We need a small electric rotary drive for handling machines. It indexes a workpiece, or turns a gripper at the end of a slide. Our dealers sell to small machine builders who bolt it on and plug it in, so it has to run from the controller we already supply: 24 V, two stepper phases at up to 1.4 A rms each, 5 V for an incremental encoder with RS422 outputs, and M12 eight-pole leads. Plan on 2,000 a year. Dealer margins mean it has to cost us under €320 to build.

Rated output is 0.8 Nm at 100 rpm on no more than 20 W, with 200 rpm for light loads. The usual load is a 1 kg disc of 100 mm, about 13 kg cm². The plate must take 300 N radially at its face and 290 N axially either way. Lost motion up to 0.2°, repeatability 0.05°, IP40, no holding brake. Customers run air or wires through the middle, so keep an 8 mm hole clear right through. The front is 68 mm square. Stay under 140 mm long, 95 mm high and 1 kg. Drives often sit against a guard, so the leads must leave toward the front.

It has to fit our existing brackets: four M5 on a 56 mm square round a 67.2 mm boss, plus two M5 on each side, 40 mm apart and 10 mm behind the face. Tools use four M4 on a 27 mm circle with 7 mm sleeves, and a 12 mm centring. Leave a place for the optional M8 sensor that finds zero. We have CNC mills and lathes, grinding and an assembly room. Outside we can get castings of all kinds, plastic and rubber moulding, sheet work, gear cutting, extrusions, cold-formed parts, plating, anodising and circuit boards.

**Design reasoning**

**What the plate has to do**

0.8 Nm at 100 rpm is 8.4 W. The 1 kg disc has 12.5 kg cm², and bringing it to 100 rpm in 20 ms takes 0.65 Nm. The drive's own parts add about 0.1 Nm, so the rated torque still governs. Lost motion of 0.2° is only 0.07 mm at a radius of 20 mm. The 300 N at the plate's face is a tilting load as much as a radial one.

**Keeping the middle clear**

A motor on the output axis blocks the 8 mm hole unless the motor is hollow too, and that is a special which €320 won't carry. So the motor stands behind the housing, 21.5 mm above the output axis.

A 28 mm frame stepper holds 0.14 Nm. A 42 mm one would need less reduction. With the same room for the customer's lines and the same lead outlet above it, though, it would stand about 98 mm high, against 95.

**Nine to one without play**

At 6:1 the small motor leaves (0.14 - 0.012) x 6 x 0.94 - 0.04 = 0.68 Nm, after iron, belt and bearing losses. That is too little. At 9:1 it gives 1.04 Nm, and the motor turns at 900 rpm rated and 1,800 rpm at most.

- **Worm:** its teeth slide, so it needs grease, and wear soon adds to a lost motion of which only 0.07 mm is allowed.
- **Strain-wave set:** it has the accuracy, but takes too much of the cost.
- **Spur gears:** they need sprung or matched wheels to stay within 0.07 mm, and grease.
- **Toothed belts:** cheap, dry and nearly free of play. I choose these.

One belt stage would need a 144-tooth pulley, 92 mm across. Two stages fit: 16 to 36 teeth, then 16 to 64, in 2GT profile. The larger step comes last, so play in the first stage is divided by four at the plate.

All pulleys are cut from drawn 6061 pulley bar, which saves tooth cutting. The grooves have 0.01 mm of play a side. That gives 0.04 mm on a radius of 20.4 mm, or 0.11°, plus 0.04 mm on 11.5 mm divided by four, or 0.05°. The total is 0.16°.

**Belt pull and the short pinion wrap**

I take 4.4 N per mm of width with six teeth in mesh, to be confirmed with the belt's maker.

| Belt | Peak pull | Allowed | Set to, each span |
|---|---|---|---|
| Motor, 9 mm wide | about 25 N | 39.6 N | 14 N |
| Output, 12 mm wide | 1.0 Nm / 20.4 mm = 49 N | 52.8 N | 25 N |

Each setting is at least half the peak pull, so the slack side stays taut.

With centres 27 mm apart, the output belt would hold only 4.9 teeth of its pinion. An idler on the belt's back raises that to 6.2 and also takes up the slack. Its roller is 10 mm across, which is small for a belt bent backward. A 13 mm roller would push its pocket nearly 3 mm further out, and only 2.5 mm of side wall is left there.

**One bearing pair carries the tool**

A rear bearing in the cover would give a long base, but then the lid would locate the shaft and couldn't come off for belt work. A crossed-roller bearing costs too much. I use two thin-section 45 x 55 x 6 ball bearings, with a 1 mm steel shim between the outer rings.

A clamping ring on the plate draws the inner rings together. The contact lines then meet the axis further apart, which stiffens the pair against tilt. The ring locks every 7.5° on a 0.5 mm thread, so preload is set in steps of 0.01 mm. A threaded lock ring holds the outer rings in the housing.

The bearing centres are only 7 mm apart. Taken simply, 300 N at the face puts 300 x 17.5 / 7 = 750 N on the front bearing and 450 N on the rear one. The output belt, 16.3 mm behind the rear one, can add 50 x 16.3 / 7 = 116 N to the front one.

Plate and hollow shaft are one turned piece of 6061. The shaft's tail runs free in the cover with 0.4 mm all round.

**Housing, lid and sliding motor**

The housing is milled from 6061. A casting would still need every seat and thread machined. The output belt lies in a pocket open to the back. The layshaft runs in the housing floor and in a small dowelled carrier, one bearing on each side of its pinion.

The motor stands on a milled adapter, which slides on two dowels to tension the motor belt. Both pinions have two flanges and the large pulleys none, so the belts slide on from behind.

**Motor, encoder and lead outlet in one body**

A complete motor would still need a box for the encoder's connectors and a forward outlet. I buy the stator and rotor instead, and make the shaft and caps. Rear cap, encoder housing and lead outlet become one A380 die casting. Milled from solid, it would be mostly chips. Its end cap is cast too, and four tie screws hold the motor together.

A 500-line disc gives 2,000 counts a motor turn and 18,000 at the plate, or 0.02° each. The encoder's index comes every 40° of the plate. The M8 port in the cover therefore faces a steel screw head on the output pulley, which passes once a turn.

Both 6.2 mm leads leave the hood forward, above the motor. A rubber insert seals them. Behind it a metal clamp takes the pull and bonds the encoder lead's shield to the hood, so the clamp's seat is masked when the hood is painted.

**Keeping dust out without drag**

A rubbing ring 60 mm across would cost torque and power. The front seal stands 0.4 mm clear of the turning ring instead, which is enough for IP40. The encoder has an O-ring under its end cap.

**Building it and getting back in**

1. The plate, with its bearings, goes in from the front and is preloaded.
2. From the back come the output pulley, the layshaft with its belt, the idler, the carrier and the lay wheel.
3. The finished motor is stood on its dowels with its belt hung on.
4. Each belt is tightened by a jack screw and plucked in the open, the output belt before the lay wheel goes on. Both should sound at about 900 Hz.
5. The cover comes up round the motor last, on two dowels and three screws.

For service, the cover comes off without disturbing the motor, the bearings or either belt.

**Check against the brief**

- **Size:** met. 68 mm square in front, 125.7 mm long (limit 140), 84.3 mm high (limit 95), without the loose leads.
- **Mass:** met, at 900 g against 1 kg.
- **0.8 Nm at 100 rpm:** met by calculation, with 1.04 Nm available.
- **200 rpm:** to be tested. I expect about 0.45 Nm there.
- **20 W:** to be tested. 10.5 W of motor power, 2 x 1.11² x 2.3 ohm = 5.7 W in the copper and 0.5 W for the encoder make about 17 W cold. Windings 80 K hotter raise that to 18.5 W, on estimated losses, so it must be measured hot.
- **Load of 13 kg cm²:** met by calculation. Reaching 100 rpm in 20 ms takes 0.68 + 0.1 = 0.78 Nm of the 1.0 Nm allowed.
- **300 N radial, 290 N axial:** to be tested. The short bearing base is the price of a removable lid, and the 870 N on the front bearing, together with the axial load and the preload, must be checked against its rating.
- **Lost motion 0.2°:** to be tested. It is 0.16° by calculation, with nominal grooves. Each further 0.01 mm of groove width adds 0.08°, so every incoming bar is gauged, and may be only 0.004 mm over. If drawing can't hold that, the teeth must be cut. Belt stretch comes on top, so it lowers that limit, and is still to be worked out.
- **Repeatability 0.05°:** to be tested from one side. From both, the 0.16° of play alone exceeds it, so the buyer must say which is meant.
- **IP40:** to be tested. The cover's notch leaves 0.4 mm on each side of the adapter. With 0.5 mm, one side would open to 1.0 mm if the belt needed all the travel, and let in the 1 mm test wire. At 0.4 mm no belt setting opens a side beyond 0.8 mm, and the travel still takes up 0.7 mm of belt length either way.
- **8 mm hole, brackets, tool holes, forward leads, sensor port, no brake:** met, with an 8 mm bore, M5 on 56 mm and 40 mm, a 67.2 mm boss, M4 on 27 mm, 7 mm recesses, a 12 mm centring and an M8 port.
- **Controller:** motor and leads suit it. The encoder's reader and RS422 driver aren't in the model yet, and must be added to the board.
- **€320:** not costed. Belts, pulley bar and standard bearings serve it. Parts, tooling and assembly must be priced at 2,000 a year.
- **Still open:** the small idler, and an output belt with only 7% in hand at peak torque. The belt's maker must confirm the 10 mm back bend and the 4.4 N per mm, or the housing needs room for a larger roller and a wider belt. The controller must hold the plate to 1.0 Nm.

design.py (build123d, millimetres) builds the pieces and their assembly, and ends with product, the parts list, where each made piece names the folder of its shop programs. Its other words: bodies: what moves as one, the first standing still; joins: how the copies of a body hold; joints: a tree, each at 0 in the pose drawn; flexible: thin and springy; couples: gears, screws, belts and cables; cables: drawn only; order: each copy with the way it comes from, and how far; show: about six seconds of the product at work; stands: false if it is held, hung or bolted down; mounted: what a wall, door or bench holds; in_place: wound, tied or threaded where it sits; carries: the load of its use; yearly: how many are made in a year; spec: the ratings, loads, sizes and flows of such a product; turn: leaves its place by turning; drives: what moves each axis; tools: tool points with their payload. Part 1 of 2:

FILE: design.py
"""Electric rotary drive, 68 mm frame: stepper motor with encoder, two toothed belts of 2.25:1 and 4:1, hollow output shaft.

Each piece is drawn as seen from the back: x to the right, y up, z along the axis toward the motor's end.
Names that end in _Y are stations along the product's y, measured from the square face of the housing.
"""
from math import asin, atan2, cos, degrees, dist, pi, radians, sin, sqrt, tan

from build123d import *


UP = (Align.CENTER, Align.CENTER, Align.MIN)
DOWN = (Align.CENTER, Align.CENTER, Align.MAX)
CUT = Mode.SUBTRACT
EDGE = 0.3  # broken edges and lead-ins
PITCH = {2: 0.4, 2.5: 0.45, 3: 0.5, 4: 0.7, 5: 0.8}  # metric coarse threads
FINE = 0.5  # pitch of the two ring threads
SNUG, LIGHT, TIGHT, SLIP = 0.005, 0.01, 0.04, -0.02  # on a shaft: small and large bearing seats k5, press fit, slip fit


def polar(r, angle, about=(0, 0)):
    return about[0] + r * cos(radians(angle)), about[1] + r * sin(radians(angle))


def square(side, about=(0, 0)):
    return [(about[0] + i * side / 2, about[1] + j * side / 2) for i, j in ((1, 1), (-1, 1), (-1, -1), (1, -1))]


def moved(spots, by):
    return [(x + by[0], y + by[1]) for x, y in spots]


def runs(wheels):
    """A belt round wheels (centre, radius), taken anticlockwise; a negative radius bears on its back.
    For each wheel: the angle at which the belt meets it, the angle that it wraps, and the free span after it."""
    pairs = list(zip(wheels, wheels[1:] + wheels[:1]))
    leaves = [degrees(atan2(b[1] - a[1], b[0] - a[0]) - asin((rb - ra) / dist(a, b))) - 90 for (a, ra), (b, rb) in pairs]
    return [(leaves[k - 1], (leaves[k] - leaves[k - 1]) % (360 if ra > 0 else -360), sqrt(dist(a, b) ** 2 - (rb - ra) ** 2)) for k, ((a, ra), (b, rb)) in enumerate(pairs)]


def taut(wheels, length, slack, tight):
    """The place between slack and tight at which a belt of this pitch length just goes round wheels(place)."""
    for _ in range(40):
        place = (slack + tight) / 2
        way = sum(radians(wrapped) * r + span for (_, r), (_, wrapped, span) in zip(wheels(place), runs(wheels(place))))
        slack, tight = (place, tight) if way < length else (slack, place)
    return place


# Housing and its mounting faces
FRAME, CORNER_D, HOUSING_L = 68, 89, 33
AXIS_Z = FRAME / 2
BOSS_D, BOSS_Y = 67.2, -2.5
NECK_D, NECK_Y = 58.6, -6
CORNER_HOLES = square(56)
MOUNT_M, MOUNT_DEPTH = 5, 9
SIDE_HOLES, SIDE_Y, SIDE_DEPTH = (20, -20), 10, 8
SLEEVE_D, SLEEVE_DEPTH = 7, 1.6  # H7 recesses for 7 mm centring sleeves
COVER_M, COVER_TAP, COVER_HOLES = 4, 10, CORNER_HOLES[1:]  # the lay wheel fills the fourth corner
DOWEL_D, DOWEL_L, DOWEL_IN, DOWEL_PLAY, COVER_DOWELS = 3, 10, 6, 0.03, [(14, -28), (-28, 6)]

# Bearings as bore, outside, width
MAIN, LAY_FRONT, LAY_REAR, IDLER_BEARING, MOTOR_BEARING = (45, 55, 6), (4, 8, 3), (5, 11, 4), (5, 8, 2.5), (5, 13, 4)
MAIN_Y, SHIM_D, SHIM_T = -3, 54.9, 1
SHOULDER_Y = MAIN_Y + 2 * MAIN[2] + SHIM_T
LOCK_M, RACE_CLEAR_D = 56, 52  # the lock ring's thread, and the bore that clears the inner rings
LOCK_SLOT = (3, 1)  # width and depth for the tenon spanner
RELIEF_W = 1.1  # thread reliefs
WEB_Y, WEB_HOLE_D, POCKET_Y = 12, 19, 16.2
POCKET_R, LAY_POCKET_R, IDLER_POCKET_R, RECESS_DEPTH = 22, 6.8, 5.6, 1.5  # the recess clears the motor's pinion
LAY_RELIEF = (6.5, 0.4)  # under the front lay bearing, so that only its outer ring lands

# Output plate and clamping ring
PLATE_D, PLATE_Y = 44, -10.5
TOOL_HOLES, TOOL_M, TOOL_DEPTH = [polar(13.5, a) for a in range(0, 360, 90)], 4, 8
CENTRING_D, CENTRING_DEPTH, MOUTH_D, MOUTH_DEPTH, HOLLOW_D = 12, 2.5, 9.5, 6, 8
MARK_D = 1.5  # zero mark
FLANGE_D, FLANGE_T, HUB_D, PULLEY_SEAT_D, TAIL_D = 48, 1.5, 17, 14, 10  # the tail runs free in the cover
KEY_W, KEY_L, KEY_SUNK, KEYWAY_TO = 3, 8, 1.8, 8.4  # DIN 6885 key, small because the shaft is hollow
RING_D, RING_FACE_D, RING_Y, RING_BACK_Y, RING_BORE_D = 60.5, 55, -10, -6.5, 44.2
RING_LAND = 2.2
SCALLOPS, SCALLOP_D, SCALLOP_DEPTH, LOCK_R = 24, 5.6, 2.5, 20.3
SCALLOP_STEP = 360 / SCALLOPS
LOCK_ANGLES = [135 + side * 1.75 * SCALLOP_STEP for side in (1, -1)]  # three and a half scallops apart: a vernier
LOCK_HOLES = [polar(LOCK_R, a) for a in LOCK_ANGLES]
LOCK_SCREW_M, LOCK_SCREW_L, LOCK_RECESS_D, LOCK_RECESS_DEPTH = 2.5, 5, 6, 1.6
SPANNER_HOLES = [polar(25, LOCK_ANGLES[0] + 1.5 * SCALLOP_STEP + a) for a in (0, 180)]
SPANNER_D, SPANNER_DEPTH = 2, 2.2
SEAL_D = 61
SEAL_BORE, SEAL_GAP = 57.2, 0.4  # the bore as moulded, and the running gap

# Belt drive, profile 2GT
# Such a belt may pull 4.4 N for each mm of width, with six teeth or more in mesh:
#   motor belt, 6.3 teeth: 20 N rated and 25 N peak, of 39 N; output belt, 6.2 teeth: 39 N rated and 49 N peak, of 52 N
# They are set to 14 and 25 N a span, at which the free span of each sounds at 900 Hz.
MOTOR_AT = (0, 21.5)
BELT_PITCH, CORD, BELT_BACK = 2, 0.254, 0.63
TOOTH_R, TOOTH_HEIGHT, TOOTH_PLAY, TIP_R = 0.555, 0.75, 0.01, 0.25
GROOVE_R, GROOVE_DEPTH = TOOTH_R + TOOTH_PLAY, TOOTH_HEIGHT + TOOTH_PLAY  # low-backlash grooves, of the 2GT tooth's own form
SMALL, WHEEL, LARGE = 16, 36, 64  # teeth of both pinions, the lay wheel and the output pulley
MOTOR_BELT, OUTPUT_BELT = (94, 9), (144, 12)  # length, width
LAY_HEIGHT, IDLER_HEIGHT, IDLER_D = 18.4, 8.7, 10
pitch_r = lambda teeth: teeth * BELT_PITCH / (2 * pi)
tip_d = lambda teeth: 2 * (pitch_r(teeth) - CORD)
motor_wheels = lambda x: [(MOTOR_AT, pitch_r(SMALL)), ((x, LAY_HEIGHT), pitch_r(WHEEL))]
LAY_AT = (taut(motor_wheels, MOTOR_BELT[0], 18, 22), LAY_HEIGHT)
output_wheels = lambda x: [((0, 0), pitch_r(LARGE)), ((x, IDLER_HEIGHT), CORD - BELT_BACK - IDLER_D / 2), (LAY_AT, pitch_r(SMALL))]
IDLER_AT = (taut(output_wheels, OUTPUT_BELT[0], 26.5, 24.5), IDLER_HEIGHT)
MOTOR_WHEELS, OUTPUT_WHEELS = motor_wheels(LAY_AT[0]), output_wheels(IDLER_AT[0])
# Each pinion has two flanges and the large pulleys have none, so that a belt hung on its pinion slides onto them from the back.
BELT_PLAY, LEAD_IN, GUIDE_D = 0.6, 0.4, 11.5
PULLEY_Y, PULLEY_L = 16.8, 13
FLAG_AT, FLAG_M, FLAG_L, FLAG_HEAD, FLAG_SEAT = (0, -12.5), 5, 8, (9.5, 3.7), (10, 1.5)  # a steel pan head: the reference sensor's target

# Layshaft, its wheel, and the carrier of its rear bearing
LAY_Y, GUIDE_T, GUIDE_HUB, GUIDE_BORE = 13.3, 0.4, (6.4, 0.3), 5.1
LAY_PINION_Y, LAY_PINION_L, LAY_PINION_BORE = LAY_Y + LAY_FRONT[2] + GUIDE_HUB[1] + GUIDE_T, OUTPUT_BELT[1] + BELT_PLAY, 5.5
LAY_SEAT_D = LAY_PINION_BORE + 2 * LIGHT  # a light press under the pinion's thin rim; the knurl carries the torque
GUIDE_Y = LAY_PINION_Y + LAY_PINION_L
LAY_REAR_Y = GUIDE_Y + GUIDE_T + GUIDE_HUB[1]
WHEEL_Y, WHEEL_L, WHEEL_BORE, WHEEL_HUB_D, WHEEL_RECESS = 33.5, 9.8, 5, 6.8, (14.6, 2.2)
WHEEL_HUB_Z = LAY_REAR_Y + LAY_REAR[2] - WHEEL_Y
WHEEL_M, WHEEL_SCREW_L, WHEEL_SCREW_Z, LAY_FLAT = 3, 6, 6, (2, 6)  # the flat's height and length
CARRIER_Y, CARRIER_T, CARRIER_BOSS, CARRIER_HOLE_D, END_FLOAT = 30.5, 2.4, (13.6, 4.8), 9, 0.2
CARRIER_SEAT = LAY_REAR_Y + LAY_REAR[2] + END_FLOAT - CARRIER_Y
CARRIER_SCREWS, CARRIER_DOWELS = [(-5, 10), (7, 8.5)], [(1.2, 10.8), (9.5, 0.5)]  # about the layshaft
CARRIER_LOBES = [((0, 0), CARRIER_BOSS[0] / 2), (CARRIER_DOWELS[1], 2.8), ((5.3, 6.6), 7), (CARRIER_SCREWS[0], 3.6)]
CARRIER_HOLES, CARRIER_PINS, CARRIER_DOWEL_IN = moved(CARRIER_SCREWS, LAY_AT), moved(CARRIER_DOWELS, LAY_AT), DOWEL_L - CARRIER_T
SUNK_M, SUNK_L, SUNK_HEAD_D, SUNK_HOLE_D, SUNK_TAP = 2.5, 8, 5.6, 2.7, 6.5  # ISO 10642, in the carrier and the lead clamp

# Idler on the output belt's back: a jack screw swings its arm in, and two screws clamp the arm flat
ARM_Y, ARM_T, ARM_W, ARM_NOSE, ARM_BOSS_D = 27.5, 5.4, 7, (5.5, 2.9), 6  # the nose's length and thickness
ARM_SCREWS, ARM_M, ARM_HOLE_D, ARM_SCREW_L, ARM_TAP = [(0, -10), (0, -19.5)], 3, 3.2, 12, 7.5  # about the idler: slot, pivot
ARM_HOLES, ARM_SWING, ARM_SLOT_PLAY = moved(ARM_SCREWS, IDLER_AT), 0.8, 0.4
JACK_M, IDLER_JACK_L, IDLER_JACK_AT = 3, 5, (IDLER_HEIGHT - 7.2, ARM_Y + ARM_T / 2)  # height, station
IDLER_BORE, PIN_HEAD, PIN_SPIGOT_D, IDLER_FLOAT = 6.8, (6, 0.4), 4, 0.1

# Motor pinion: a flange is staked on in front, and its hub is the one behind
PINION_Y, COLLAR_D, COLLAR_L, PINION_FLANGE = 32.6, 7.6, 1, (7.7, 0.5)  # the flange's bore and thickness
PINION_TEETH, PINION_HUB, PINION_M = COLLAR_L + MOTOR_BELT[1] + BELT_PLAY, (12, 4), 2.5
STAKE_LIP_D, STAKE_DENT_D = 8.6, 6.4  # the punch opens the bore's mouth, and drives this lip over the flange

# Cover: a lid over the motor belt that goes on last, round the motor
COVER_L = 12
BACK_Y = HOUSING_L + COVER_L
COVER_POCKET, WHEEL_ROOM_R, PINION_ROOM_R, EXIT_D = 10.7, 12.35, 7.5, 10.8
FOOT_ROOM, HEAD_ROOM_D, SPARE = 0.9, 6.6, 0.5  # round the adapter's foot, and round and over screw heads
COVER_SCREW = (4.5, 7.6, 4.3, 16)  # hole, counterbore, its depth, screw length
PORT_M = 8  # M8 x 1 for the reference sensor, in line with its target

# Motor adapter, about the motor's axis: it stands on the housing, and slides on two dowels away from the lay wheel
PAD_W, PAD_BEVEL = 29, 0.5
PAD_R, ADAPTER_T, APRON_T, PILOT_DEPTH = 3, 4, 1.2, 2
SLIDE, TAKE_UP = 1, 0.4  # either way: in its slots, and in the cover's notch, where a gap of 1 would let in the IP40 wire
FOOT_T, FOOT_END, FOOT_R, FOOT_ROOT_R = 6, -24, 3.2, 2.5
FOOT_SLOTS, FOOT_M, FOOT_SLOT_W, FOOT_SCREW_L, FOOT_TAP = [(-19.5, -5.5), (-19.5, 4.5)], 3, 3.2, 12, 7
GUIDE_SLOTS, GUIDE_SLOT_DEPTH, MOTOR_JACK_L, MOTOR_JACK_Z = [(-13, -0.5), (-1, 9.7)], 4.5, 8, 2.5 - COVER_L  # the jack screw bears on the first dowel
FOOT_HOLES, GUIDE_PINS = moved(FOOT_SLOTS, MOTOR_AT), moved(GUIDE_SLOTS, MOTOR_AT)
MOTOR_SCREW_L, MOTOR_SCREW_IN, MOTOR_HEAD_D = (8, 8, 5, 5), 3.6, 4.7  # two upper, two lower

# Motor, NEMA 11 face
MOTOR_Y = BACK_Y + ADAPTER_T
MOTOR_W, MOTOR_BEVEL, MOTOR_L = 28, 2, 39
TIE_M, TIE_L, TIE_HOLE_D, TIE_HOLES = 2.5, 60, 2.7, square(23)
MOTOR_HOLES = moved(TIE_HOLES, MOTOR_AT)
MOTOR_SEATS = [ADAPTER_T + MOTOR_SCREW_IN - length for length in MOTOR_SCREW_L]  # of the screws' heads, from the cover's back
PILOT_D, PILOT_L, FRONT_CAP_L, WAVE_ROOM, CAP_HOLE_D = 22, 1.5, 8, 0.7, 9
COIL_ROOM_D, COIL_ROOM_L, FRONT_ROOM_L = 24, 4, 3.5
STATOR_Y, HOOD_Y = MOTOR_Y + FRONT_CAP_L, MOTOR_Y + MOTOR_L
STATOR_L = HOOD_Y - STATOR_Y
POLES, POLE_W, STATOR_BORE, SHOE_R, YOKE_R = 8, 2.6, 16, 9, 11.3
ROTOR_D, ROTOR_L, ROTOR_BORE, ROTOR_TEETH = 15.8, STATOR_L, 7, 50
SHAFT_Y, SHAFT_FLAT, SHAFT_COLLAR_D, SHAFT_NECK_D = 33.2, (2, 14), 8, 6.6  # the flat's height and length; the rotor lands on the collar

# Hood: the motor's rear cap, encoder housing and cable outlet in one die casting
HOOD_L, HOOD_W, HOOD_SIDE, HOOD_CROWN = 23.4, 28.6, 27.8, 28.8
NOSE_L, NOSE_BOW, NOSE_UNDER, NOSE_R = 12.7, 2.3, 15.6, 1.5
SCOOP_W, SCOOP_R, SCOOP_FLOOR, SCOOP_END, SCOOP_RISE = 15, 40, 26.7, 1, 2.5
DRAFT, CORE_DRAFT, WALL, ROOT_R = 1, 2, 2, 0.5
TIE_BOSS_D, ROOM_TOP = 6.2, 26.3
BOARD_Z, FLOOR_Z, LOFT_Y, BEARING_BOSS = 10, 6, 14.3, (16, 9)
WIRE_SLOT = (9.6, 3, 9.9)  # for the winding plug: length, width, height above the axis
INSERT_W, INSERT_H, INSERT_BACK, LEAD_D = 19.6, 8.4, -7.2, 6.2
LEADS = [(5.5, 21.3), (-5.5, 21.3)]  # encoder, motor
BARB, LEAD_HOLE_D = (0.5, 1.6, 4.4, 1.7), 5.8  # the insert's barbs: catch, length, height, root; its holes seal on the jackets
CHANNEL_W, CHANNEL_FLOOR, CHANNEL_TOP = 21.4, 17.7, 25.5  # behind the insert, at its mouth
CLAMP_W, CLAMP_H, CLAMP_ARCH, CLAMP_ENDS, CLAMP_Z = 20, 6.6, 5.5, (-2.1, 4.9), -3.3  # the lead clamp; its ends are taken from its screw
CLAMP_AT = Location((0, CHANNEL_FLOOR + (WALL - CLAMP_Z) * tan(radians(CORE_DRAFT)), CLAMP_Z), (CORE_DRAFT, 0, 0))  # on the channel's drafted floor
CLAMP_WALL, CLAMP_SUNK = 2.2, 0.2  # the nose's wall under the clamp, and how far the screw's head lies in it
END_CAP_Y, END_CAP_L, LEDGE_T, NOTCH_W = HOOD_Y + HOOD_L, 3.8, 2, 5.6
CORD_D, CORD_GROOVE = 1, (1.3, 0.8)  # the O-ring, and its groove's width and depth
END_CAP_FLOOR, LIP, LIP_PLAY = 1.5, (1.2, 1.6), 0.25  # the lip's wall and height

# Encoder
BOARD_T, BOARD_W, BOARD_TOP, BOARD_HOLE_D, BOARD_NOTCH_R = 1, 22.6, 22.8, 5.8, 4
BOARD_SCREWS, BOARD_M, SHELF_R, SHELF_SPAN = [(8.9, 5.2), (-8.9, 5.2)], 2, 2.7, (1.5, 17.2)  # the screws' heads lie outside the code disc
DISC_D, DISC_Z, DISC_HUB, DISC_BORE, TRACK_R = 16, 13, (8, 3.8), 4.985, 6.8
WINDING_PADS = [(x, WIRE_SLOT[2]) for x in (-3, -1, 1, 3)]
MOTOR_SOCKET = dict(at=(0, 14.2), size=(9.9, 4.5, 6), poles=4, pitch=2)
ENCODER_SOCKET = dict(at=(0, 19.7), size=(10, 2.9, 4.25), poles=8, pitch=1)
PLUG_HEAD = 2
WINDING_PLUG, WINDING_SOCKET, WINDING_PIN, COIL_END = (8, 2), (8.4, 2.4, 3.5), (0.5, 3), 2.3  # a pin strip of 2 mm pitch stands on the coils' ends
WINDING_GAP = 0.5  # the socket stands clear of the strip's body, so that the board rests on its shelves alone

# Half sections of the turned pieces, as diameter and z from the piece's front face
PLATE_L = BACK_Y - EDGE - PLATE_Y
PLATE_THREAD = (RING_Y + RING_LAND + 0.5 - PLATE_Y, MAIN_Y - EDGE - PLATE_Y)
PLATE_FLANGE = (SHOULDER_Y - PLATE_Y, SHOULDER_Y + FLANGE_T - PLATE_Y)
PLATE_FRONT = [
    (PLATE_D - 0.4, 0), (PLATE_D, 0.2), (PLATE_D, PLATE_THREAD[0]), (MAIN[0], PLATE_THREAD[0] + 0.5),
    (MAIN[0], PLATE_THREAD[1]), (MAIN[0] + LIGHT, PLATE_THREAD[1] + RELIEF_W),
    (MAIN[0] + LIGHT, PLATE_FLANGE[0]), (FLANGE_D, PLATE_FLANGE[0]),
]
PLATE_BACK = [
    (FLANGE_D, PLATE_FLANGE[1]), (HUB_D, PLATE_FLANGE[1]), (HUB_D, PULLEY_Y - PLATE_Y),
    (PULLEY_SEAT_D + TIGHT, PULLEY_Y - PLATE_Y), (PULLEY_SEAT_D + TIGHT, PULLEY_Y + PULLEY_L - 0.6 - PLATE_Y),
    (PULLEY_SEAT_D - 2 * EDGE, PULLEY_Y + PULLEY_L - PLATE_Y), (TAIL_D, PULLEY_Y + PULLEY_L - PLATE_Y), (TAIL_D, PLATE_L - EDGE), (TAIL_D - 2 * EDGE, PLATE_L),
]
PLATE_MOUTH = [
    (CENTRING_D + 2 * EDGE, 0), (CENTRING_D, EDGE), (CENTRING_D, CENTRING_DEPTH), (MOUTH_D, CENTRING_DEPTH),
    (MOUTH_D, MOUTH_DEPTH), (HOLLOW_D, MOUTH_DEPTH + 0.75),
]
RING_L, RING_T = MAIN_Y - RING_Y, RING_BACK_Y - RING_Y
RING_OUTSIDE = [(RING_FACE_D, 0), (RING_D, (RING_D - RING_FACE_D) / 2), (RING_D, RING_T), (FLANGE_D, RING_T), (FLANGE_D, RING_L)]
LOCK_L = MAIN_Y - NECK_Y
LOCK_OUTSIDE = [(LOCK_M, 0), (LOCK_M, LOCK_L - 0.9), (MAIN[1] - 0.2, LOCK_L - EDGE), (MAIN[1] - 0.2, LOCK_L)]
HOUSING_NOSE = [(NECK_D - 2 * EDGE, NECK_Y), (NECK_D, NECK_Y + EDGE), (NECK_D, BOSS_Y), (BOSS_D - 2 * EDGE, BOSS_Y), (BOSS_D, BOSS_Y + EDGE), (BOSS_D, 0)]
NECK_RELIEF = (MAIN_Y - 0.6, MAIN_Y - 0.6 + RELIEF_W)
HOUSING_BORE = [(MAIN[1] + 0.4, NECK_RELIEF[1]), (MAIN[1], NECK_RELIEF[1] + 0.5), (MAIN[1], SHOULDER_Y), (RACE_CLEAR_D, SHOULDER_Y), (RACE_CLEAR_D, WEB_Y), (WEB_HOLE_D, WEB_Y)]
LAY_L, LAY_SEAT = WHEEL_Y + WHEEL_L - LAY_Y, (LAY_PINION_Y - LAY_Y, GUIDE_Y - LAY_Y - EDGE)
LAY_JOURNAL = (LAY_SEAT[1], LAY_REAR_Y + LAY_REAR[2] - LAY_Y)
LAY_FRONT_END = [
    (LAY_FRONT[0] - 2 * EDGE, 0), (LAY_FRONT[0] + SNUG, EDGE), (LAY_FRONT[0] + SNUG, LAY_FRONT[2]), (5.2, LAY_FRONT[2]),
    (5.2, LAY_SEAT[0] - GUIDE_T), (GUIDE_D, LAY_SEAT[0] - GUIDE_T),
]
LAY_REAR_END = [
    (GUIDE_D, LAY_SEAT[0]), (LAY_SEAT_D, LAY_SEAT[0]), (LAY_SEAT_D, LAY_SEAT[1] - 0.5), (LAY_REAR[0] + SNUG, LAY_SEAT[1]),
    (LAY_REAR[0] + SNUG, LAY_JOURNAL[1]), (WHEEL_BORE + SLIP, LAY_JOURNAL[1]), (WHEEL_BORE + SLIP, LAY_L - EDGE), (WHEEL_BORE - 2 * EDGE, LAY_L),
]
GUIDE_L = GUIDE_T + GUIDE_HUB[1]
GUIDE_OUTSIDE = [(GUIDE_HUB[0], GUIDE_L), (GUIDE_HUB[0], GUIDE_T), (GUIDE_D, GUIDE_T), (GUIDE_D, 0)]
IDLER_L, IDLER_SEAT = LAY_PINION_L, (IDLER_BEARING[1] - SNUG, IDLER_BEARING[2])
IDLER_RIM = [(IDLER_D - 2 * EDGE, 0), (IDLER_D, EDGE)]
IDLER_MOUTH = [(IDLER_SEAT[0] + 0.4, 0), (IDLER_SEAT[0], EDGE), IDLER_SEAT, (IDLER_BORE, IDLER_SEAT[1])]
PIN_SHOULDER, PIN_L = IDLER_L + IDLER_FLOAT, ARM_Y + ARM_T - LAY_PINION_Y
PIN_OUTSIDE = [
    (PIN_SPIGOT_D - 2 * EDGE, PIN_L), (PIN_SPIGOT_D + 3 * LIGHT, PIN_L - EDGE), (PIN_SPIGOT_D + 3 * LIGHT, PIN_SHOULDER), (IDLER_BEARING[0] - SNUG, PIN_SHOULDER),
    (IDLER_BEARING[0] - SNUG, 0), (PIN_HEAD[0], 0), (PIN_HEAD[0], -PIN_HEAD[1]),
]
PINION_L = PINION_TEETH + PINION_HUB[1]
PINION_FRONT = [(COLLAR_D, 0), (COLLAR_D, COLLAR_L), (tip_d(SMALL), COLLAR_L)]
PINION_REAR = [(tip_d(SMALL), PINION_TEETH), (COLLAR_D + SLIP, PINION_TEETH), (COLLAR_D + SLIP, PINION_L)]
SHAFT_D, SHAFT_L = MOTOR_BEARING[0], HOOD_Y + DISC_Z + DISC_HUB[1] - SHAFT_Y
SHAFT_BODY = (MOTOR_Y + MOTOR_BEARING[2] - SHAFT_Y, HOOD_Y + COIL_ROOM_L - SHAFT_Y)
ROTOR_SEAT = (STATOR_Y - SHAFT_Y, STATOR_Y + ROTOR_L - SHAFT_Y)
SHAFT_SEATS = [  # diameter, from, to
    (SHAFT_D + SLIP, 0, SHAFT_BODY[0] - MOTOR_BEARING[2]), (SHAFT_D + SNUG, SHAFT_BODY[0] - MOTOR_BEARING[2], SHAFT_BODY[0]),
    (ROTOR_BORE + 2 * LIGHT, *ROTOR_SEAT), (SHAFT_D + SNUG, SHAFT_BODY[1], SHAFT_L),
]
SHAFT_COLLAR = [(SHAFT_NECK_D, SHAFT_BODY[0]), (SHAFT_COLLAR_D, SHAFT_BODY[0] + 0.7), (SHAFT_COLLAR_D, ROTOR_SEAT[0])]
SHAFT_NECK = [(SHAFT_NECK_D, SHAFT_BODY[1]), (SHAFT_NECK_D, ROTOR_SEAT[1] + 0.8), (ROTOR_BORE + 2 * LIGHT, ROTOR_SEAT[1])]  # leads the rotor on


def half_section(points):
    """The sketch that a turned piece is revolved from."""
    with BuildSketch(Plane.XZ) as section:
        with BuildLine():
            Polyline([(d / 2, z) for d, z in points], close=True)
        make_face()
    return section.sketch


def bore(d, start, end):
    """Half section of a through bore with a lead-in at each mouth, from its end back to its start."""
    return [(d + 2 * EDGE, end), (d, end - EDGE), (d, start + EDGE), (d + 2 * EDGE, start)]


def drilled(d, depth):
    """A blind hole that ends in the drill's point; its mouth is at the origin, and it runs toward +z."""
    return Solid.revolve(half_section([(0, 0), (d, 0), (d, depth), (0, depth + d / 2 * tan(radians(31)))]).face(), 360, Axis.Z)


def tapped(m, depth):
    """A blind thread, with its core hole drilled three pitches deeper."""
    return drilled(m - PITCH[m], depth + 3 * PITCH[m]) + Solid.make_cylinder(m / 2, depth)


def lead_in(d, size=EDGE):
    """The chamfer at the mouth of a hole that runs from the origin toward +z."""
    return Solid.make_cone(d / 2 + size, d / 2 - 0.1, size + 0.1)


def from_back(station, spots):
    """Places for holes that run toward the front."""
    return Locations([Location((*at, station), (180, 0, 0)) for at in spots])


def wrap(wheels, wider=0):
    """The outline round circles (centre, radius), as a belt takes it."""
    arcs = [[polar(r + wider, meet + wrapped * k / 2, at) for k in range(3)] for (at, r), (meet, wrapped, _) in zip(wheels, runs(wheels))]
    with BuildSketch() as outline:
        with BuildLine():
            for k, arc in enumerate(arcs):
                Line(arcs[k - 1][-1], arc[0])
                ThreePointArc(arc)
        make_face()
    return outline.sketch


def sideways(at, play, width):
    """A slot that lets a round thing shift by play to the left and right."""
    return wrap([(spot, width / 2) for spot in moved([(-play, 0), (play, 0)], at)])


def frame_outline():
    with BuildSketch() as outline:
        Rectangle(FRAME, FRAME)
        Circle(CORNER_D / 2, mode=Mode.INTERSECT)
    return outline.sketch


def output_belt_room():
    return wrap([((0, 0), POCKET_R), (LAY_AT, LAY_POCKET_R)])


def idler_room():
    return sideways(IDLER_AT, ARM_SWING, 2 * IDLER_POCKET_R)


def arm_room():
    return wrap([(at, ARM_W / 2 + ARM_SWING) for at in (IDLER_AT, ARM_HOLES[1])])


def carrier_room():
    return Pos(LAY_AT) * wrap(CARRIER_LOBES, EDGE)


def pinion_room():
    return sideways(MOTOR_AT, SLIDE, GUIDE_D + 2)


def motor_belt_room():
    return wrap([(LAY_AT, WHEEL_ROOM_R), (MOTOR_AT, PINION_ROOM_R)])


def side_plane(side, height, station):
    """On the left (1) or right (-1) face of the housing, with z pointing into it."""
    return Plane((side * FRAME / 2, height, station), z_dir=(-side, 0, 0))


HOUSING_TAPS = [  # thread, its depth, the station of its mouth, places
    (COVER_M, COVER_TAP, HOUSING_L, COVER_HOLES), (FOOT_M, FOOT_TAP, HOUSING_L, FOOT_HOLES), (ARM_M, ARM_TAP, ARM_Y, ARM_HOLES), (SUNK_M, SUNK_TAP, CARRIER_Y, CARRIER_HOLES),
]
HOUSING_DOWELS = [(DOWEL_IN, HOUSING_L, COVER_DOWELS + GUIDE_PINS), (CARRIER_DOWEL_IN, CARRIER_Y, CARRIER_PINS)]  # depth, station, places


def make_housing():
    with BuildPart() as housing:
        extrude(frame_outline(), HOUSING_L)
        chamfer(housing.edges().filter_by(Axis.Z, reverse=True), EDGE)
        revolve(half_section([(0, NECK_Y), *HOUSING_NOSE, (0, 0)]), Axis.Z)
        thread = [(LOCK_M, NECK_Y), (LOCK_M, NECK_RELIEF[0]), (LOCK_M + 0.2, NECK_RELIEF[0]), (LOCK_M + 0.2, NECK_RELIEF[1])]
        revolve(half_section([(0, NECK_Y), *thread, *HOUSING_BORE, (WEB_HOLE_D, HOUSING_L), (0, HOUSING_L)]), Axis.Z, mode=CUT)
        for room, floor in ((output_belt_room(), POCKET_Y), (idler_room(), POCKET_Y), (arm_room(), ARM_Y), (carrier_room(), CARRIER_Y), (pinion_room(), HOUSING_L - RECESS_DEPTH)):
            extrude(Pos(Z=floor) * room, HOUSING_L, dir=(0, 0, 1), mode=CUT)
        with from_back(POCKET_Y, [LAY_AT]):
            Cylinder(LAY_FRONT[1] / 2, POCKET_Y - LAY_Y, align=UP, mode=CUT)
            Cylinder(LAY_RELIEF[0] / 2, POCKET_Y - LAY_Y + LAY_RELIEF[1], align=UP, mode=CUT)
            add(lead_in(LAY_FRONT[1]), mode=CUT)
        with Locations(CORNER_HOLES):
            add(tapped(MOUNT_M, MOUNT_DEPTH), mode=CUT)
        for m, depth, station, spots in HOUSING_TAPS:
            with from_back(station, spots):
                add(tapped(m, depth), mode=CUT)
        for depth, station, spots in HOUSING_DOWELS:
            with from_back(station, spots):
                Cylinder(DOWEL_D / 2, depth, align=UP, mode=CUT)
                add([drilled(DOWEL_D - 0.2, depth + 1), lead_in(DOWEL_D)], mode=CUT)
        with Locations([side_plane(side, height, SIDE_Y) for side in (1, -1) for height in SIDE_HOLES]):
            Cylinder(SLEEVE_D / 2, SLEEVE_DEPTH, align=UP, mode=CUT)
            add(tapped(MOUNT_M, SIDE_DEPTH), mode=CUT)
        with Locations(side_plane(1, *IDLER_JACK_AT)):
            Cylinder(JACK_M / 2, FRAME / 2 - IDLER_AT[0], align=UP, mode=CUT)
    return housing.part


def notch_outline():
    with BuildSketch() as notch:
        with Locations((0, MOTOR_AT[1] - PAD_W / 2 - TAKE_UP)):
            RectangleRounded(PAD_W + 2 * TAKE_UP, FRAME / 2, PAD_R + TAKE_UP, align=(Align.CENTER, Align.MIN))
    return notch.sketch


def foot_room():
    (_, low), (_, high), toe, heel = *FOOT_SLOTS, FOOT_END + FOOT_R, FOOT_ROOT_R - PAD_W / 2
    return Pos(MOTOR_AT) * wrap([(at, FOOT_R + FOOT_ROOM) for at in ((toe, low), (heel, low), (heel, high + FOOT_ROOT_R), (toe, high))])


HEAD_ROOMS = [(FOOT_HOLES, FOOT_T + FOOT_M + SPARE), (ARM_HOLES, ARM_M + SPARE)]  # places, depth


def make_cover():
    with BuildPart() as cover:
        extrude(frame_outline(), COVER_L)
        for room, depth in ((motor_belt_room(), COVER_POCKET), (foot_room(), FOOT_T + SPARE), (notch_outline(), COVER_L)):
            extrude(room, depth, dir=(0, 0, 1), mode=CUT)
        for spots, depth in HEAD_ROOMS:
            with Locations(spots):
                Cylinder(HEAD_ROOM_D / 2, depth, align=UP, mode=CUT)
        Cylinder(EXIT_D / 2, COVER_L, align=UP, mode=CUT)
        add(lead_in(EXIT_D), mode=CUT)
        with Locations(FLAG_AT):
            Cylinder(PORT_M / 2, COVER_L, align=UP, mode=CUT)
        with Locations(COVER_DOWELS):
            Cylinder((DOWEL_D + DOWEL_PLAY) / 2, DOWEL_L - DOWEL_IN + 1, align=UP, mode=CUT)
            add([drilled(DOWEL_D - 0.2, DOWEL_L - DOWEL_IN + 2), lead_in(DOWEL_D, 2 * EDGE)], mode=CUT)
        with Locations([(*at, COVER_L) for at in COVER_HOLES]):
            CounterBoreHole(COVER_SCREW[0] / 2, COVER_SCREW[1] / 2, COVER_SCREW[2], COVER_L)
    return cover.part


def pad_outline(top=PAD_W / 2, bevel=PAD_BEVEL):
    with BuildSketch() as outline:
        with Locations((0, -PAD_W / 2)):
            Rectangle(PAD_W, PAD_W / 2 + top, align=(Align.CENTER, Align.MIN))
        fillet(outline.vertices().group_by(Axis.Y)[0], PAD_R)
        chamfer(outline.vertices().group_by(Axis.Y)[-1], bevel)
    return outline.sketch


def flange_outline():
    """Behind the cover the adapter follows the motor's top and its bevels."""
    return pad_outline(MOTOR_W / 2, MOTOR_BEVEL + (PAD_W - MOTOR_W) / 2)


FOOT_SIDES = (FOOT_SLOTS[0][1] - FOOT_R, FOOT_SLOTS[1][1] + FOOT_R)


def foot_outline():
    with BuildSketch() as outline:
        add(pad_outline())
        with Locations((FOOT_END, FOOT_SIDES[0])):
            RectangleRounded(-FOOT_END, FOOT_SIDES[1] - FOOT_SIDES[0], FOOT_R, align=(Align.MIN, Align.MIN))
        fillet(outline.vertices().filter_by_position(Axis.X, -PAD_W / 2 - 0.1, 0.1 - PAD_W / 2).filter_by_position(Axis.Y, FOOT_SIDES[0] - 0.1, FOOT_SIDES[1] + 0.1), FOOT_ROOT_R)
    return outline.sketch


def adapter_room():
    """Open toward the lay wheel and downward, so that the belt can be hung on, seen and plucked."""
    with BuildSketch() as room:
        with Locations((0, -MOTOR_AT[1])):
            add(motor_belt_room())
        with Locations((-PINION_ROOM_R, 0), (FOOT_END, FOOT_SIDES[0])):
            Rectangle(2 * PAD_W, PAD_W, align=(Align.MIN, Align.MAX))
    return room.sketch


ADAPTER_SLOTS = [(FOOT_SLOTS, FOOT_SLOT_W, FOOT_T), (GUIDE_SLOTS, DOWEL_D + 2 * DOWEL_PLAY, GUIDE_SLOT_DEPTH)]  # places, width, depth
MOTOR_JACK = Plane((FOOT_END, GUIDE_SLOTS[0][1], MOTOR_JACK_Z), z_dir=(1, 0, 0))


def make_motor_adapter():
    with BuildPart() as adapter:
        extrude(pad_outline(), COVER_L, dir=(0, 0, -1))
        extrude(Pos(Z=-COVER_L) * foot_outline(), FOOT_T, dir=(0, 0, 1))
        extrude(flange_outline(), ADAPTER_T, dir=(0, 0, 1))
        extrude(Pos(Z=-APRON_T) * adapter_room(), COVER_L, dir=(0, 0, -1), mode=CUT)
        with from_back(ADAPTER_T, [(0, 0)]):
            Cylinder(PILOT_D / 2, PILOT_DEPTH, align=UP, mode=CUT)
            Cylinder(PINION_HUB[0] / 2 + 1, ADAPTER_T + APRON_T, align=UP, mode=CUT)
            add(lead_in(PILOT_D), mode=CUT)
        for spots, width, depth in ADAPTER_SLOTS:
            for at in spots:
                extrude(Pos(Z=-COVER_L) * sideways(at, SLIDE, width), depth, dir=(0, 0, 1), mode=CUT)
        for at, seat in zip(TIE_HOLES, MOTOR_SEATS):
            with from_back(-COVER_L, [at]):
                CounterBoreHole(TIE_HOLE_D / 2, MOTOR_HEAD_D / 2, COVER_L + seat, COVER_L + ADAPTER_T)
        with Locations(MOTOR_JACK):
            Cylinder(JACK_M / 2, GUIDE_SLOTS[0][0] - SLIDE - FOOT_END, align=UP, mode=CUT)
    return adapter.part


KEY_Z = PULLEY_Y + PULLEY_L / 2 - PLATE_Y


def key_outline():
    with BuildSketch() as outline:
        SlotOverall(KEY_L, KEY_W)
    return outline.sketch


KEY_SEAT = Plane((PULLEY_SEAT_D / 2 - KEY_SUNK, 0, KEY_Z), x_dir=(0, 0, 1), z_dir=(1, 0, 0))


def make_plate():
    with BuildPart() as plate:
        revolve(half_section([*PLATE_FRONT, *PLATE_BACK, (HOLLOW_D, PLATE_L), *PLATE_MOUTH[::-1]]), Axis.Z)
        with Locations((0, 0, PLATE_THREAD[1])):  # thread relief
            add(make_ring(MAIN[0] - 0.8, FLANGE_D, RELIEF_W), mode=CUT)
        with Locations(TOOL_HOLES):
            Cylinder(SLEEVE_D / 2, SLEEVE_DEPTH, align=UP, mode=CUT)
            add(tapped(TOOL_M, TOOL_DEPTH), mode=CUT)
        with Locations(LOCK_HOLES):
            Cylinder(LOCK_RECESS_D / 2, LOCK_RECESS_DEPTH, align=UP, mode=CUT)
            add(tapped(LOCK_SCREW_M, LOCK_RECESS_DEPTH + LOCK_SCREW_L + 1), mode=CUT)
        with Locations((LOCK_R, 0)):
            Cone(MARK_D / 2, 0, MARK_D / 2, align=UP, mode=CUT)
        extrude(KEY_SEAT * key_outline(), KEY_W, mode=CUT)
    return plate.part


def make_key():
    with BuildPart() as key:
        extrude(key_outline(), KEY_W)
    return key.part


def make_clamping_ring():
    with BuildPart() as ring:
        relief = RING_LAND + RELIEF_W
        inside = [(MAIN[0], RING_L), (MAIN[0], relief), (MAIN[0] + 0.2, relief), (MAIN[0] + 0.2, RING_LAND), (RING_BORE_D, RING_LAND), (RING_BORE_D, 0)]
        revolve(half_section(RING_OUTSIDE + inside), Axis.Z)
        with PolarLocations(LOCK_R, SCALLOPS, LOCK_ANGLES[0]):
            Cylinder(SCALLOP_D / 2, SCALLOP_DEPTH, align=UP, mode=CUT)
        with Locations(SPANNER_HOLES):
            add(drilled(SPANNER_D, SPANNER_DEPTH), mode=CUT)
    return ring.part


def make_lock_ring():
    with BuildPart() as ring:
        revolve(half_section([*LOCK_OUTSIDE, (RACE_CLEAR_D, LOCK_L), (RACE_CLEAR_D, 0)]), Axis.Z)
        Box(FRAME, *LOCK_SLOT, align=UP, mode=CUT)
    return ring.part


def make_ring(inside, outside, length):
    with BuildPart() as ring:
        Cylinder(outside / 2, length, align=UP)
        Cylinder(inside / 2, length, align=UP, mode=CUT)
    return ring.part


def make_bearing_shim():
    return make_ring(RACE_CLEAR_D, SHIM_D, SHIM_T)


SEAL_L = BOSS_Y - RING_BACK_Y - SEAL_GAP
SEAL_SECTION = [(SEAL_BORE, SEAL_L), (SEAL_BORE, 0.7), (NECK_D, 0), (SEAL_D - 2 * EDGE, 0), (SEAL_D, EDGE), (SEAL_D, SEAL_L)]


def make_seal():
    """A gap seal for IP40: it stands clear of the clamping ring, and takes none of the motor's torque."""
    # Stretched over the neck, and drawn with its free bore
    with BuildPart() as seal:
        revolve(half_section(SEAL_SECTION), Axis.Z)
    return seal.part


def pulley_bar(teeth):
    """The section of drawn 2GT pulley bar: round grooves with rounded tips."""
    with BuildSketch() as section:
        Circle(tip_d(teeth) / 2)
        with PolarLocations(tip_d(teeth) / 2 - GROOVE_DEPTH + GROOVE_R, teeth):
            Circle(GROOVE_R, mode=CUT)
        fillet([v for v in section.vertices() if dist((v.X, v.Y), (0, 0)) > tip_d(teeth) / 2 - 0.01], TIP_R)
    return section.sketch


def belt_lead_in(teeth, length):
    """The chamfer at a large pulley's back, from its face outward."""
    return [(tip_d(teeth) - 2 * LEAD_IN, length), (tip_d(teeth) + 2 * LEAD_IN, length - 2 * LEAD_IN)]


def pulley_blank(teeth, length, bore_d):
    outside = belt_lead_in(teeth, length)
    return half_section([(outside[1][0], 0), *outside[::-1], *bore(bore_d, 0, length)])


def make_output_pulley():
    with BuildPart() as pulley:
        extrude(pulley_bar(LARGE), PULLEY_L)
        revolve(pulley_blank(LARGE, PULLEY_L, PULLEY_SEAT_D), Axis.Z, mode=Mode.INTERSECT)
        Box(KEYWAY_TO, KEY_W, PULLEY_L, align=(Align.MIN, Align.CENTER, Align.MIN), mode=CUT)
        with Locations((*FLAG_AT, PULLEY_L)):
            CounterBoreHole(FLAG_M / 2, FLAG_SEAT[0] / 2, FLAG_SEAT[1], PULLEY_L)
    return pulley.part


WHEEL_SCREW = Plane((0, 0, WHEEL_SCREW_Z), z_dir=(1, 0, 0))


def make_lay_wheel():
    """Recessed over the carrier's boss; its hub lands on the bearing's inner ring, and its set screw bears on the shaft's flat."""
    with BuildPart() as wheel:
        extrude(pulley_bar(WHEEL), WHEEL_L)
        revolve(pulley_blank(WHEEL, WHEEL_L, WHEEL_BORE), Axis.Z, mode=Mode.INTERSECT)
        Cylinder(WHEEL_RECESS[0] / 2, WHEEL_HUB_Z, align=UP, mode=CUT)
        add(make_ring(WHEEL_HUB_D, *WHEEL_RECESS), mode=CUT)
        with Locations((0, 0, WHEEL_HUB_Z)):
            add(lead_in(WHEEL_BORE), mode=CUT)
        with Locations(WHEEL_SCREW):
            Cylinder(WHEEL_M / 2, tip_d(WHEEL), align=UP, mode=CUT)
    return wheel.part


def make_lay_pinion():
    with BuildPart() as pinion:
        extrude(pulley_bar(SMALL), LAY_PINION_L)
        revolve(half_section([(0, 0), (0, LAY_PINION_L), *bore(LAY_PINION_BORE, 0, LAY_PINION_L)]), Axis.Z, mode=CUT)
    return pinion.part


def make_layshaft():
    """Its collar is the front flange of the lay pinion."""
    # The pinion's seat is knurled, and drawn smooth
    with BuildPart() as shaft:
        revolve(half_section([(0, 0), *LAY_FRONT_END, *LAY_REAR_END, (0, LAY_L)]), Axis.Z)
        with Locations((LAY_FLAT[0], 0, LAY_L)):
            Box(WHEEL_BORE, WHEEL_BORE, LAY_FLAT[1], align=(Align.MIN, Align.CENTER, Align.MAX), mode=CUT)
    return shaft.part


def make_belt_guide():
    """The rear flange of the lay pinion, clamped between its teeth and the rear bearing."""
    with BuildPart() as guide:
        revolve(half_section([*GUIDE_OUTSIDE, (GUIDE_BORE, 0), (GUIDE_BORE, GUIDE_L)]), Axis.Z)
    return guide.part


def make_carrier():
    """Holds the layshaft's rear bearing in a closed seat; it lies flat in the housing's back, on two dowels."""
    with BuildPart() as carrier:
        extrude(wrap(CARRIER_LOBES), CARRIER_T, dir=(0, 0, 1))
        Cylinder(CARRIER_BOSS[0] / 2, CARRIER_BOSS[1], align=UP)
        Cylinder(LAY_REAR[1] / 2, CARRIER_SEAT, align=UP, mode=CUT)
        Cylinder(CARRIER_HOLE_D / 2, CARRIER_BOSS[1], align=UP, mode=CUT)
        add(lead_in(LAY_REAR[1]), mode=CUT)
        with Locations(CARRIER_DOWELS):
            Cylinder((DOWEL_D + DOWEL_PLAY) / 2, CARRIER_T, align=UP, mode=CUT)
            add(lead_in(DOWEL_D), mode=CUT)
        with Locations([(*at, CARRIER_T) for at in CARRIER_SCREWS]):
            CounterSinkHole(SUNK_HOLE_D / 2, SUNK_HEAD_D / 2, CARRIER_T, 90)
    return carrier.part


def arm_outline():
    return wrap([(at, ARM_W / 2) for at in ((0, 0), ARM_SCREWS[1])])


ARM_BOSS_Z, ARM_NOSE_Z = LAY_PINION_Y + PIN_SHOULDER - ARM_Y, ARM_T - ARM_NOSE[1]


def make_idler_arm():
    """Its nose reaches over the roller; the boss under it meets only the bearing's inner ring."""
    with BuildPart() as arm:
        extrude(arm_outline(), ARM_T, dir=(0, 0, 1))
        Box(ARM_W, 2 * ARM_NOSE[0], ARM_NOSE_Z, align=UP, mode=CUT)
        with Locations((0, 0, ARM_BOSS_Z)):
            Cylinder(ARM_BOSS_D / 2, ARM_NOSE_Z - ARM_BOSS_Z, align=UP)
        with Locations((0, 0, ARM_T)):
            Hole(PIN_SPIGOT_D / 2, ARM_T)
        with Locations(ARM_SCREWS[1]):
            Cylinder(ARM_HOLE_D / 2, ARM_T, align=UP, mode=CUT)
        extrude(sideways(ARM_SCREWS[0], ARM_SLOT_PLAY, ARM_HOLE_D), ARM_T, dir=(0, 0, 1), mode=CUT)
    return arm.part


def make_idler_pin():
    with BuildPart() as pin:
        revolve(half_section([(0, PIN_L), *PIN_OUTSIDE, (0, -PIN_HEAD[1])]), Axis.Z)
    return pin.part


def make_idler_roller():
    end = [*IDLER_MOUTH[::-1], *IDLER_RIM]
    with BuildPart() as roller:
        revolve(half_section([*end, *((d, IDLER_L - z) for d, z in end[::-1])]), Axis.Z)
    return roller.part


def make_pinion(staked=True):
    with BuildPart() as pinion:
        extrude(pulley_bar(SMALL), PINION_L)
        for start, end, d in ((0, COLLAR_L, COLLAR_D), (PINION_TEETH, PINION_L, COLLAR_D + SLIP)):
            with Locations((0, 0, start)):
                add(make_ring(d, GUIDE_D, end - start), mode=CUT)
        Cylinder(SHAFT_D / 2, PINION_L, align=UP, mode=CUT)
        with from_back(PINION_L, [(0, 0)]):
            add(lead_in(SHAFT_D), mode=CUT)
        with Locations(Plane((0, 0, PINION_L - PINION_HUB[1] / 2), z_dir=(0, 1, 0))):
            Cylinder(PINION_M / 2 + 0.05, PINION_HUB[0], align=UP, mode=CUT)
        if staked:
            add(make_ring(COLLAR_D, STAKE_LIP_D, COLLAR_L - PINION_FLANGE[1]))
            Cylinder(STAKE_DENT_D / 2, COLLAR_L - PINION_FLANGE[1], align=UP, mode=CUT)
    return pinion.part


def make_pulley_flange():
    return make_ring(PINION_FLANGE[0], GUIDE_D, PINION_FLANGE[1])


def make_pinion_hub():
    """The pinion's rear flange; its set screw passes through the pinion's collar and bears on the shaft's flat."""
    with BuildPart() as hub:
        revolve(half_section([(PINION_HUB[0], 0), PINION_HUB, (COLLAR_D, PINION_HUB[1]), (COLLAR_D, EDGE), (COLLAR_D + 2 * EDGE, 0)]), Axis.Z)
        with Locations(Plane((0, 0, PINION_HUB[1] / 2), z_dir=(0, 1, 0))):
            Cylinder(PINION_M / 2, PINION_HUB[0], align=UP, mode=CUT)
    return hub.part


def belt_teeth(wheels):
    """The centre of each tooth's round; the first wheel has a groove on its +x side."""
    centres, ahead = [], radians(-runs(wheels)[0][0]) * wheels[0][1] % BELT_PITCH
    for (at, r), (meet, wrapped, span) in zip(wheels, runs(wheels)):
        arc = radians(wrapped) * r
        while ahead < arc + span:
            turn = meet + degrees(min(ahead, arc) / r)
            centres.append(polar(max(ahead - arc, 0), turn + 90, polar(r - CORD - TOOTH_HEIGHT + TOOTH_R, turn, at)))
            ahead += BELT_PITCH
        ahead -= arc + span
    return centres


def in_mesh(wheels, teeth):
    """How far the pulley on the layshaft stands turned, so that its grooves take the belt's teeth."""
    x, y = min(belt_teeth(wheels), key=lambda centre: dist(centre, LAY_AT))
    return degrees(atan2(y - LAY_AT[1], x - LAY_AT[0])) % (360 / teeth)


def make_belt(wheels, width):
    with BuildPart() as belt:
        with BuildSketch():
            add(wrap(wheels, BELT_BACK - CORD))
            add(wrap(wheels, -CORD), mode=CUT)
            with Locations(belt_teeth(wheels)):
                Circle(TOOTH_R)
        extrude(amount=width, dir=(0, 0, 1))
    return belt.part


def motor_outline():
    with BuildSketch() as outline:
        Rectangle(MOTOR_W, MOTOR_W)
        chamfer(outline.vertices(), MOTOR_BEVEL)
    return outline.sketch


FRONT_CAP_BORE = [
    (COIL_ROOM_D + 2 * EDGE, FRONT_CAP_L), (COIL_ROOM_D, FRONT_CAP_L - EDGE), (COIL_ROOM_D, FRONT_CAP_L - FRONT_ROOM_L),
    (MOTOR_BEARING[1] + 2 * EDGE, FRONT_CAP_L - FRONT_ROOM_L), (MOTOR_BEARING[1], FRONT_CAP_L - FRONT_ROOM_L - EDGE),
    (MOTOR_BEARING[1], -WAVE_ROOM), (CAP_HOLE_D, -WAVE_ROOM), (CAP_HOLE_D, -PILOT_L),
]


def make_front_cap():
    with BuildPart() as cap:
        extrude(motor_outline(), FRONT_CAP_L)
        Cylinder((PILOT_D + SLIP) / 2, PILOT_L, align=DOWN)
        chamfer(cap.edges().group_by(Axis.Z)[0], EDGE)
        revolve(half_section([(0, FRONT_CAP_L), *FRONT_CAP_BORE, (0, -PILOT_L)]), Axis.Z, mode=CUT)
        with Locations(TIE_HOLES):
            Cylinder(TIE_M / 2, FRONT_CAP_L, align=UP, mode=CUT)
    return cap.part

def make_stator():
    """The laminated stack: eight poles of five teeth, and a spigot at each end."""
    with BuildPart() as stator:
        with BuildSketch():
            add(motor_outline())
            Circle(YOKE_R, mode=CUT)
            Circle(SHOE_R)
            with PolarLocations(SHOE_R, POLES):
                Rectangle(2 * (YOKE_R - SHOE_R) + 1, POLE_W)
            Circle(STATOR_BORE / 2, mode=CUT)
            with PolarLocations(SHOE_R - 0.5, POLES, 180 / POLES):
                Rectangle(2, 1.6, mode=CUT)
            for k in (-1.5, -0.5, 0.5, 1.5):
                with PolarLocations(STATOR_BORE / 2, POLES, k * 360 / ROTOR_TEETH):
                    Rectangle(0.8, 0.5, mode=CUT)
            with Locations(TIE_HOLES):
                Circle(TIE_HOLE_D / 2, mode=CUT)
        extrude(amount=STATOR_L)
        for face, way in ((0, -1), (STATOR_L, 1)):
            spigot = [(2 * YOKE_R, 0), (COIL_ROOM_D + SLIP, 0), (COIL_ROOM_D + SLIP, 1 - EDGE), (COIL_ROOM_D - 2 * EDGE, 1), (2 * YOKE_R, 1)]
            revolve(half_section([(d, face + way * z) for d, z in spigot]), Axis.Z)
    return stator.part


def make_coil():
    build, depth = 1.8, 1.6
    with BuildPart() as coil:
        with BuildSketch(Plane.YZ.offset(SHOE_R + 0.1)):
            with Locations((0, STATOR_L / 2)):
                RectangleRounded(POLE_W + 2 * build, STATOR_L + 2 * COIL_END, COIL_END)
                Rectangle(POLE_W, STATOR_L, mode=CUT)
        extrude(amount=depth)
    return coil.part


def make_rotor():
    """Two pairs of toothed cups, half a pitch apart, with a magnet in each pair."""
    gap, cup = 1, (ROTOR_L - 3) / 4
    with BuildPart() as rotor:
        Cylinder(ROTOR_D / 2 - 0.8, ROTOR_L, align=UP)
        for k, half in enumerate((0, 1, 1, 0)):
            with BuildSketch(Plane.XY.offset(k * (cup + gap))):
                Circle(ROTOR_D / 2)
                with PolarLocations(ROTOR_D / 2, ROTOR_TEETH, half * 180 / ROTOR_TEETH):
                    Rectangle(1, 0.55, mode=CUT)
            extrude(amount=cup)
        Cylinder(ROTOR_BORE / 2, ROTOR_L, align=UP, mode=CUT)
        add(lead_in(ROTOR_BORE, 0.2), mode=CUT)
    return rotor.part


def make_motor_shaft():
    with BuildPart() as shaft:
        for d, start, end in SHAFT_SEATS:
            with Locations((0, 0, start)):
                Cylinder(d / 2, end - start, align=UP)
        for step in (SHAFT_COLLAR, SHAFT_NECK):
            revolve(half_section([(0, step[0][1]), *step, (0, step[-1][1])]), Axis.Z)
        ends = shaft.edges().filter_by(GeomType.CIRCLE).sort_by(Axis.Z)
        chamfer([ends[0], ends[-1]], EDGE)
        with Locations((0, SHAFT_FLAT[0])):
            Box(SHAFT_D, SHAFT_D, SHAFT_FLAT[1], align=(Align.CENTER, Align.MIN, Align.MIN), mode=CUT)
    return shaft.part


def make_wave_washer():
    # Drawn part of the way from its fitted height to its free one
    outside, rise, thick = MOTOR_BEARING[1] - 0.3, WAVE_ROOM + 0.2, 0.15
    crest = [(outside * (k / 8 - 0.5), (rise - thick) * (1 + cos(k * pi / 2)) / 2) for k in range(9)]
    with BuildPart() as washer:
        with BuildSketch(Plane.XZ):
            with BuildLine():
                under = Spline(crest, tangents=[(1, 0), (1, 0)])
                over = Spline([(x, z + thick) for x, z in crest], tangents=[(1, 0), (1, 0)])
                Line(under @ 0, over @ 0)
                Line(under @ 1, over @ 1)
            make_face()
        extrude(amount=outside, both=True)
        with Locations((0, 0, -1)):
            add(make_ring(10.2, outside - 0.1, 3), mode=Mode.INTERSECT)
    return washer.part


def hood_outline(inset=0):
    """Seen from the back: bevelled below like the motor, crowned above."""
    half, side = HOOD_W / 2 - inset, HOOD_SIDE - inset
    with BuildSketch() as outline:
        with BuildLine():
            Polyline((-half, side), (-half, MOTOR_BEVEL - half), (MOTOR_BEVEL - half, -half), (half - MOTOR_BEVEL, -half), (half, MOTOR_BEVEL - half), (half, side))
            ThreePointArc((half, side), (0, HOOD_CROWN - inset), (-half, side))
        make_face()
    return outline.sketch


def room_outline(inset=0):
    """The hood's mouth, between the bosses of the tie screws."""
    half = HOOD_W / 2 - WALL - inset
    with BuildSketch() as outline:
        with Locations((0, -half)):
            Rectangle(2 * half, half + ROOM_TOP - inset, align=(Align.CENTER, Align.MIN))
        with Locations(TIE_HOLES):
            Circle(TIE_BOSS_D / 2 + inset, mode=CUT)
        fillet(outline.vertices(), 1.2)
    return outline.sketch


def lead_opening(wider=0):
    with BuildSketch() as opening:
        with Locations((0, LEADS[0][1])):
            RectangleRounded(INSERT_W + 2 * wider, INSERT_H, 1)
    return opening.sketch


def nose_plan():
    """All that lies behind the bowed front of the hood, seen from above."""
    half = HOOD_W / 2 - (HOOD_L + NOSE_L - NOSE_BOW) * tan(radians(DRAFT))
    flare = (HOOD_L + NOSE_L) * tan(radians(DRAFT + 1))
    with BuildSketch(Plane.XZ) as plan:
        with BuildLine():
            ThreePointArc((-half, NOSE_BOW - NOSE_L), (0, -NOSE_L), (half, NOSE_BOW - NOSE_L))
            Polyline((half, NOSE_BOW - NOSE_L), (half + flare, HOOD_L), (-half - flare, HOOD_L), (-half, NOSE_BOW - NOSE_L))
        make_face()
        fillet(plan.vertices().group_by(Axis.Y)[0], NOSE_R)
    return plan.sketch


def scoop():
    """The shallow, round-ended hollow in the hood's top."""
    with BuildPart() as hollow:
        with Locations(Location((0, SCOOP_FLOOR + SCOOP_R, -NOSE_L), (-SCOOP_RISE, 0, 0))):
            Cylinder(SCOOP_R, 2 * HOOD_L)
        extrude(Plane.XZ * wrap([((0, -2 * NOSE_L), SCOOP_W / 2 + 0.8), ((0, SCOOP_END), SCOOP_W / 2)]), 2 * HOOD_CROWN, both=True, mode=Mode.INTERSECT)
    return hollow.part


def hood_skin():
    """The outside, which the fixed half of the die forms."""
    slope = tan(radians(DRAFT))
    with BuildPart() as skin:
        extrude(Pos(Z=HOOD_L) * hood_outline(), HOOD_L + NOSE_L + 1, dir=(0, 0, -1), taper=DRAFT)
        extrude(nose_plan(), 2 * HOOD_CROWN, both=True, mode=Mode.INTERSECT)
        with BuildSketch(Plane.YZ):
            Polygon((-HOOD_W, 0), (-HOOD_W, -2 * NOSE_L), (NOSE_UNDER + 3 * NOSE_L * slope, -2 * NOSE_L), (NOSE_UNDER, 0), align=None)
        extrude(amount=HOOD_W, both=True, mode=CUT)
        add(scoop(), mode=CUT)
        extrude(Pos(Z=-NOSE_L) * lead_opening(), NOSE_L + INSERT_BACK, dir=(0, 0, 1), taper=CORE_DRAFT, mode=CUT)
    return skin.part


def hood_room():
    """The inside, which the moving half of the die forms."""
    with BuildPart() as room:
        extrude(Pos(Z=HOOD_L) * room_outline(), HOOD_L - WALL, dir=(0, 0, -1), taper=CORE_DRAFT)
        with BuildSketch():
            with Locations((0, LOFT_Y + 0.3)):
                Rectangle(2 * HOOD_W, 2 * HOOD_W, align=(Align.CENTER, Align.MAX))
        extrude(amount=FLOOR_Z, taper=3, mode=CUT)
        with BuildSketch(Plane.XY.offset(WALL)):
            Circle(BEARING_BOSS[0] / 2 + 0.4)
        extrude(amount=BEARING_BOSS[1] - WALL, taper=3, mode=CUT)
        with BuildSketch(Plane.XY.offset(WALL - 1)):  # a shelf at each side carries the board
            with Locations([(x * (1 + 5 / abs(x)), SHELF_SPAN[0]) for x, _ in BOARD_SCREWS]):
                RectangleRounded(10 + 2 * SHELF_R, SHELF_SPAN[1] - SHELF_SPAN[0], SHELF_R, align=(Align.CENTER, Align.MIN))
        extrude(amount=BOARD_Z - WALL + 1, taper=3, mode=CUT)
        fillet(room.edges().filter_by(Plane.XY).filter_by_position(Axis.Z, FLOOR_Z - 0.01, FLOOR_Z + 0.01), ROOT_R)
        with BuildSketch(Plane.XY.offset(WALL)):
            with Locations((0, CHANNEL_FLOOR)):
                RectangleRounded(CHANNEL_W, CHANNEL_TOP - CHANNEL_FLOOR, 1, align=(Align.CENTER, Align.MIN))
        extrude(amount=INSERT_BACK - WALL, taper=CORE_DRAFT)
    return room.part


HOOD_BORES = [(COIL_ROOM_D, COIL_ROOM_L), (MOTOR_BEARING[1], COIL_ROOM_L + MOTOR_BEARING[2])]  # diameter, depth
CLAMP_SCREW = CLAMP_AT * Location((0, -CLAMP_WALL, 0), (-90, 0, 0))  # under the nose, with z pointing up into it
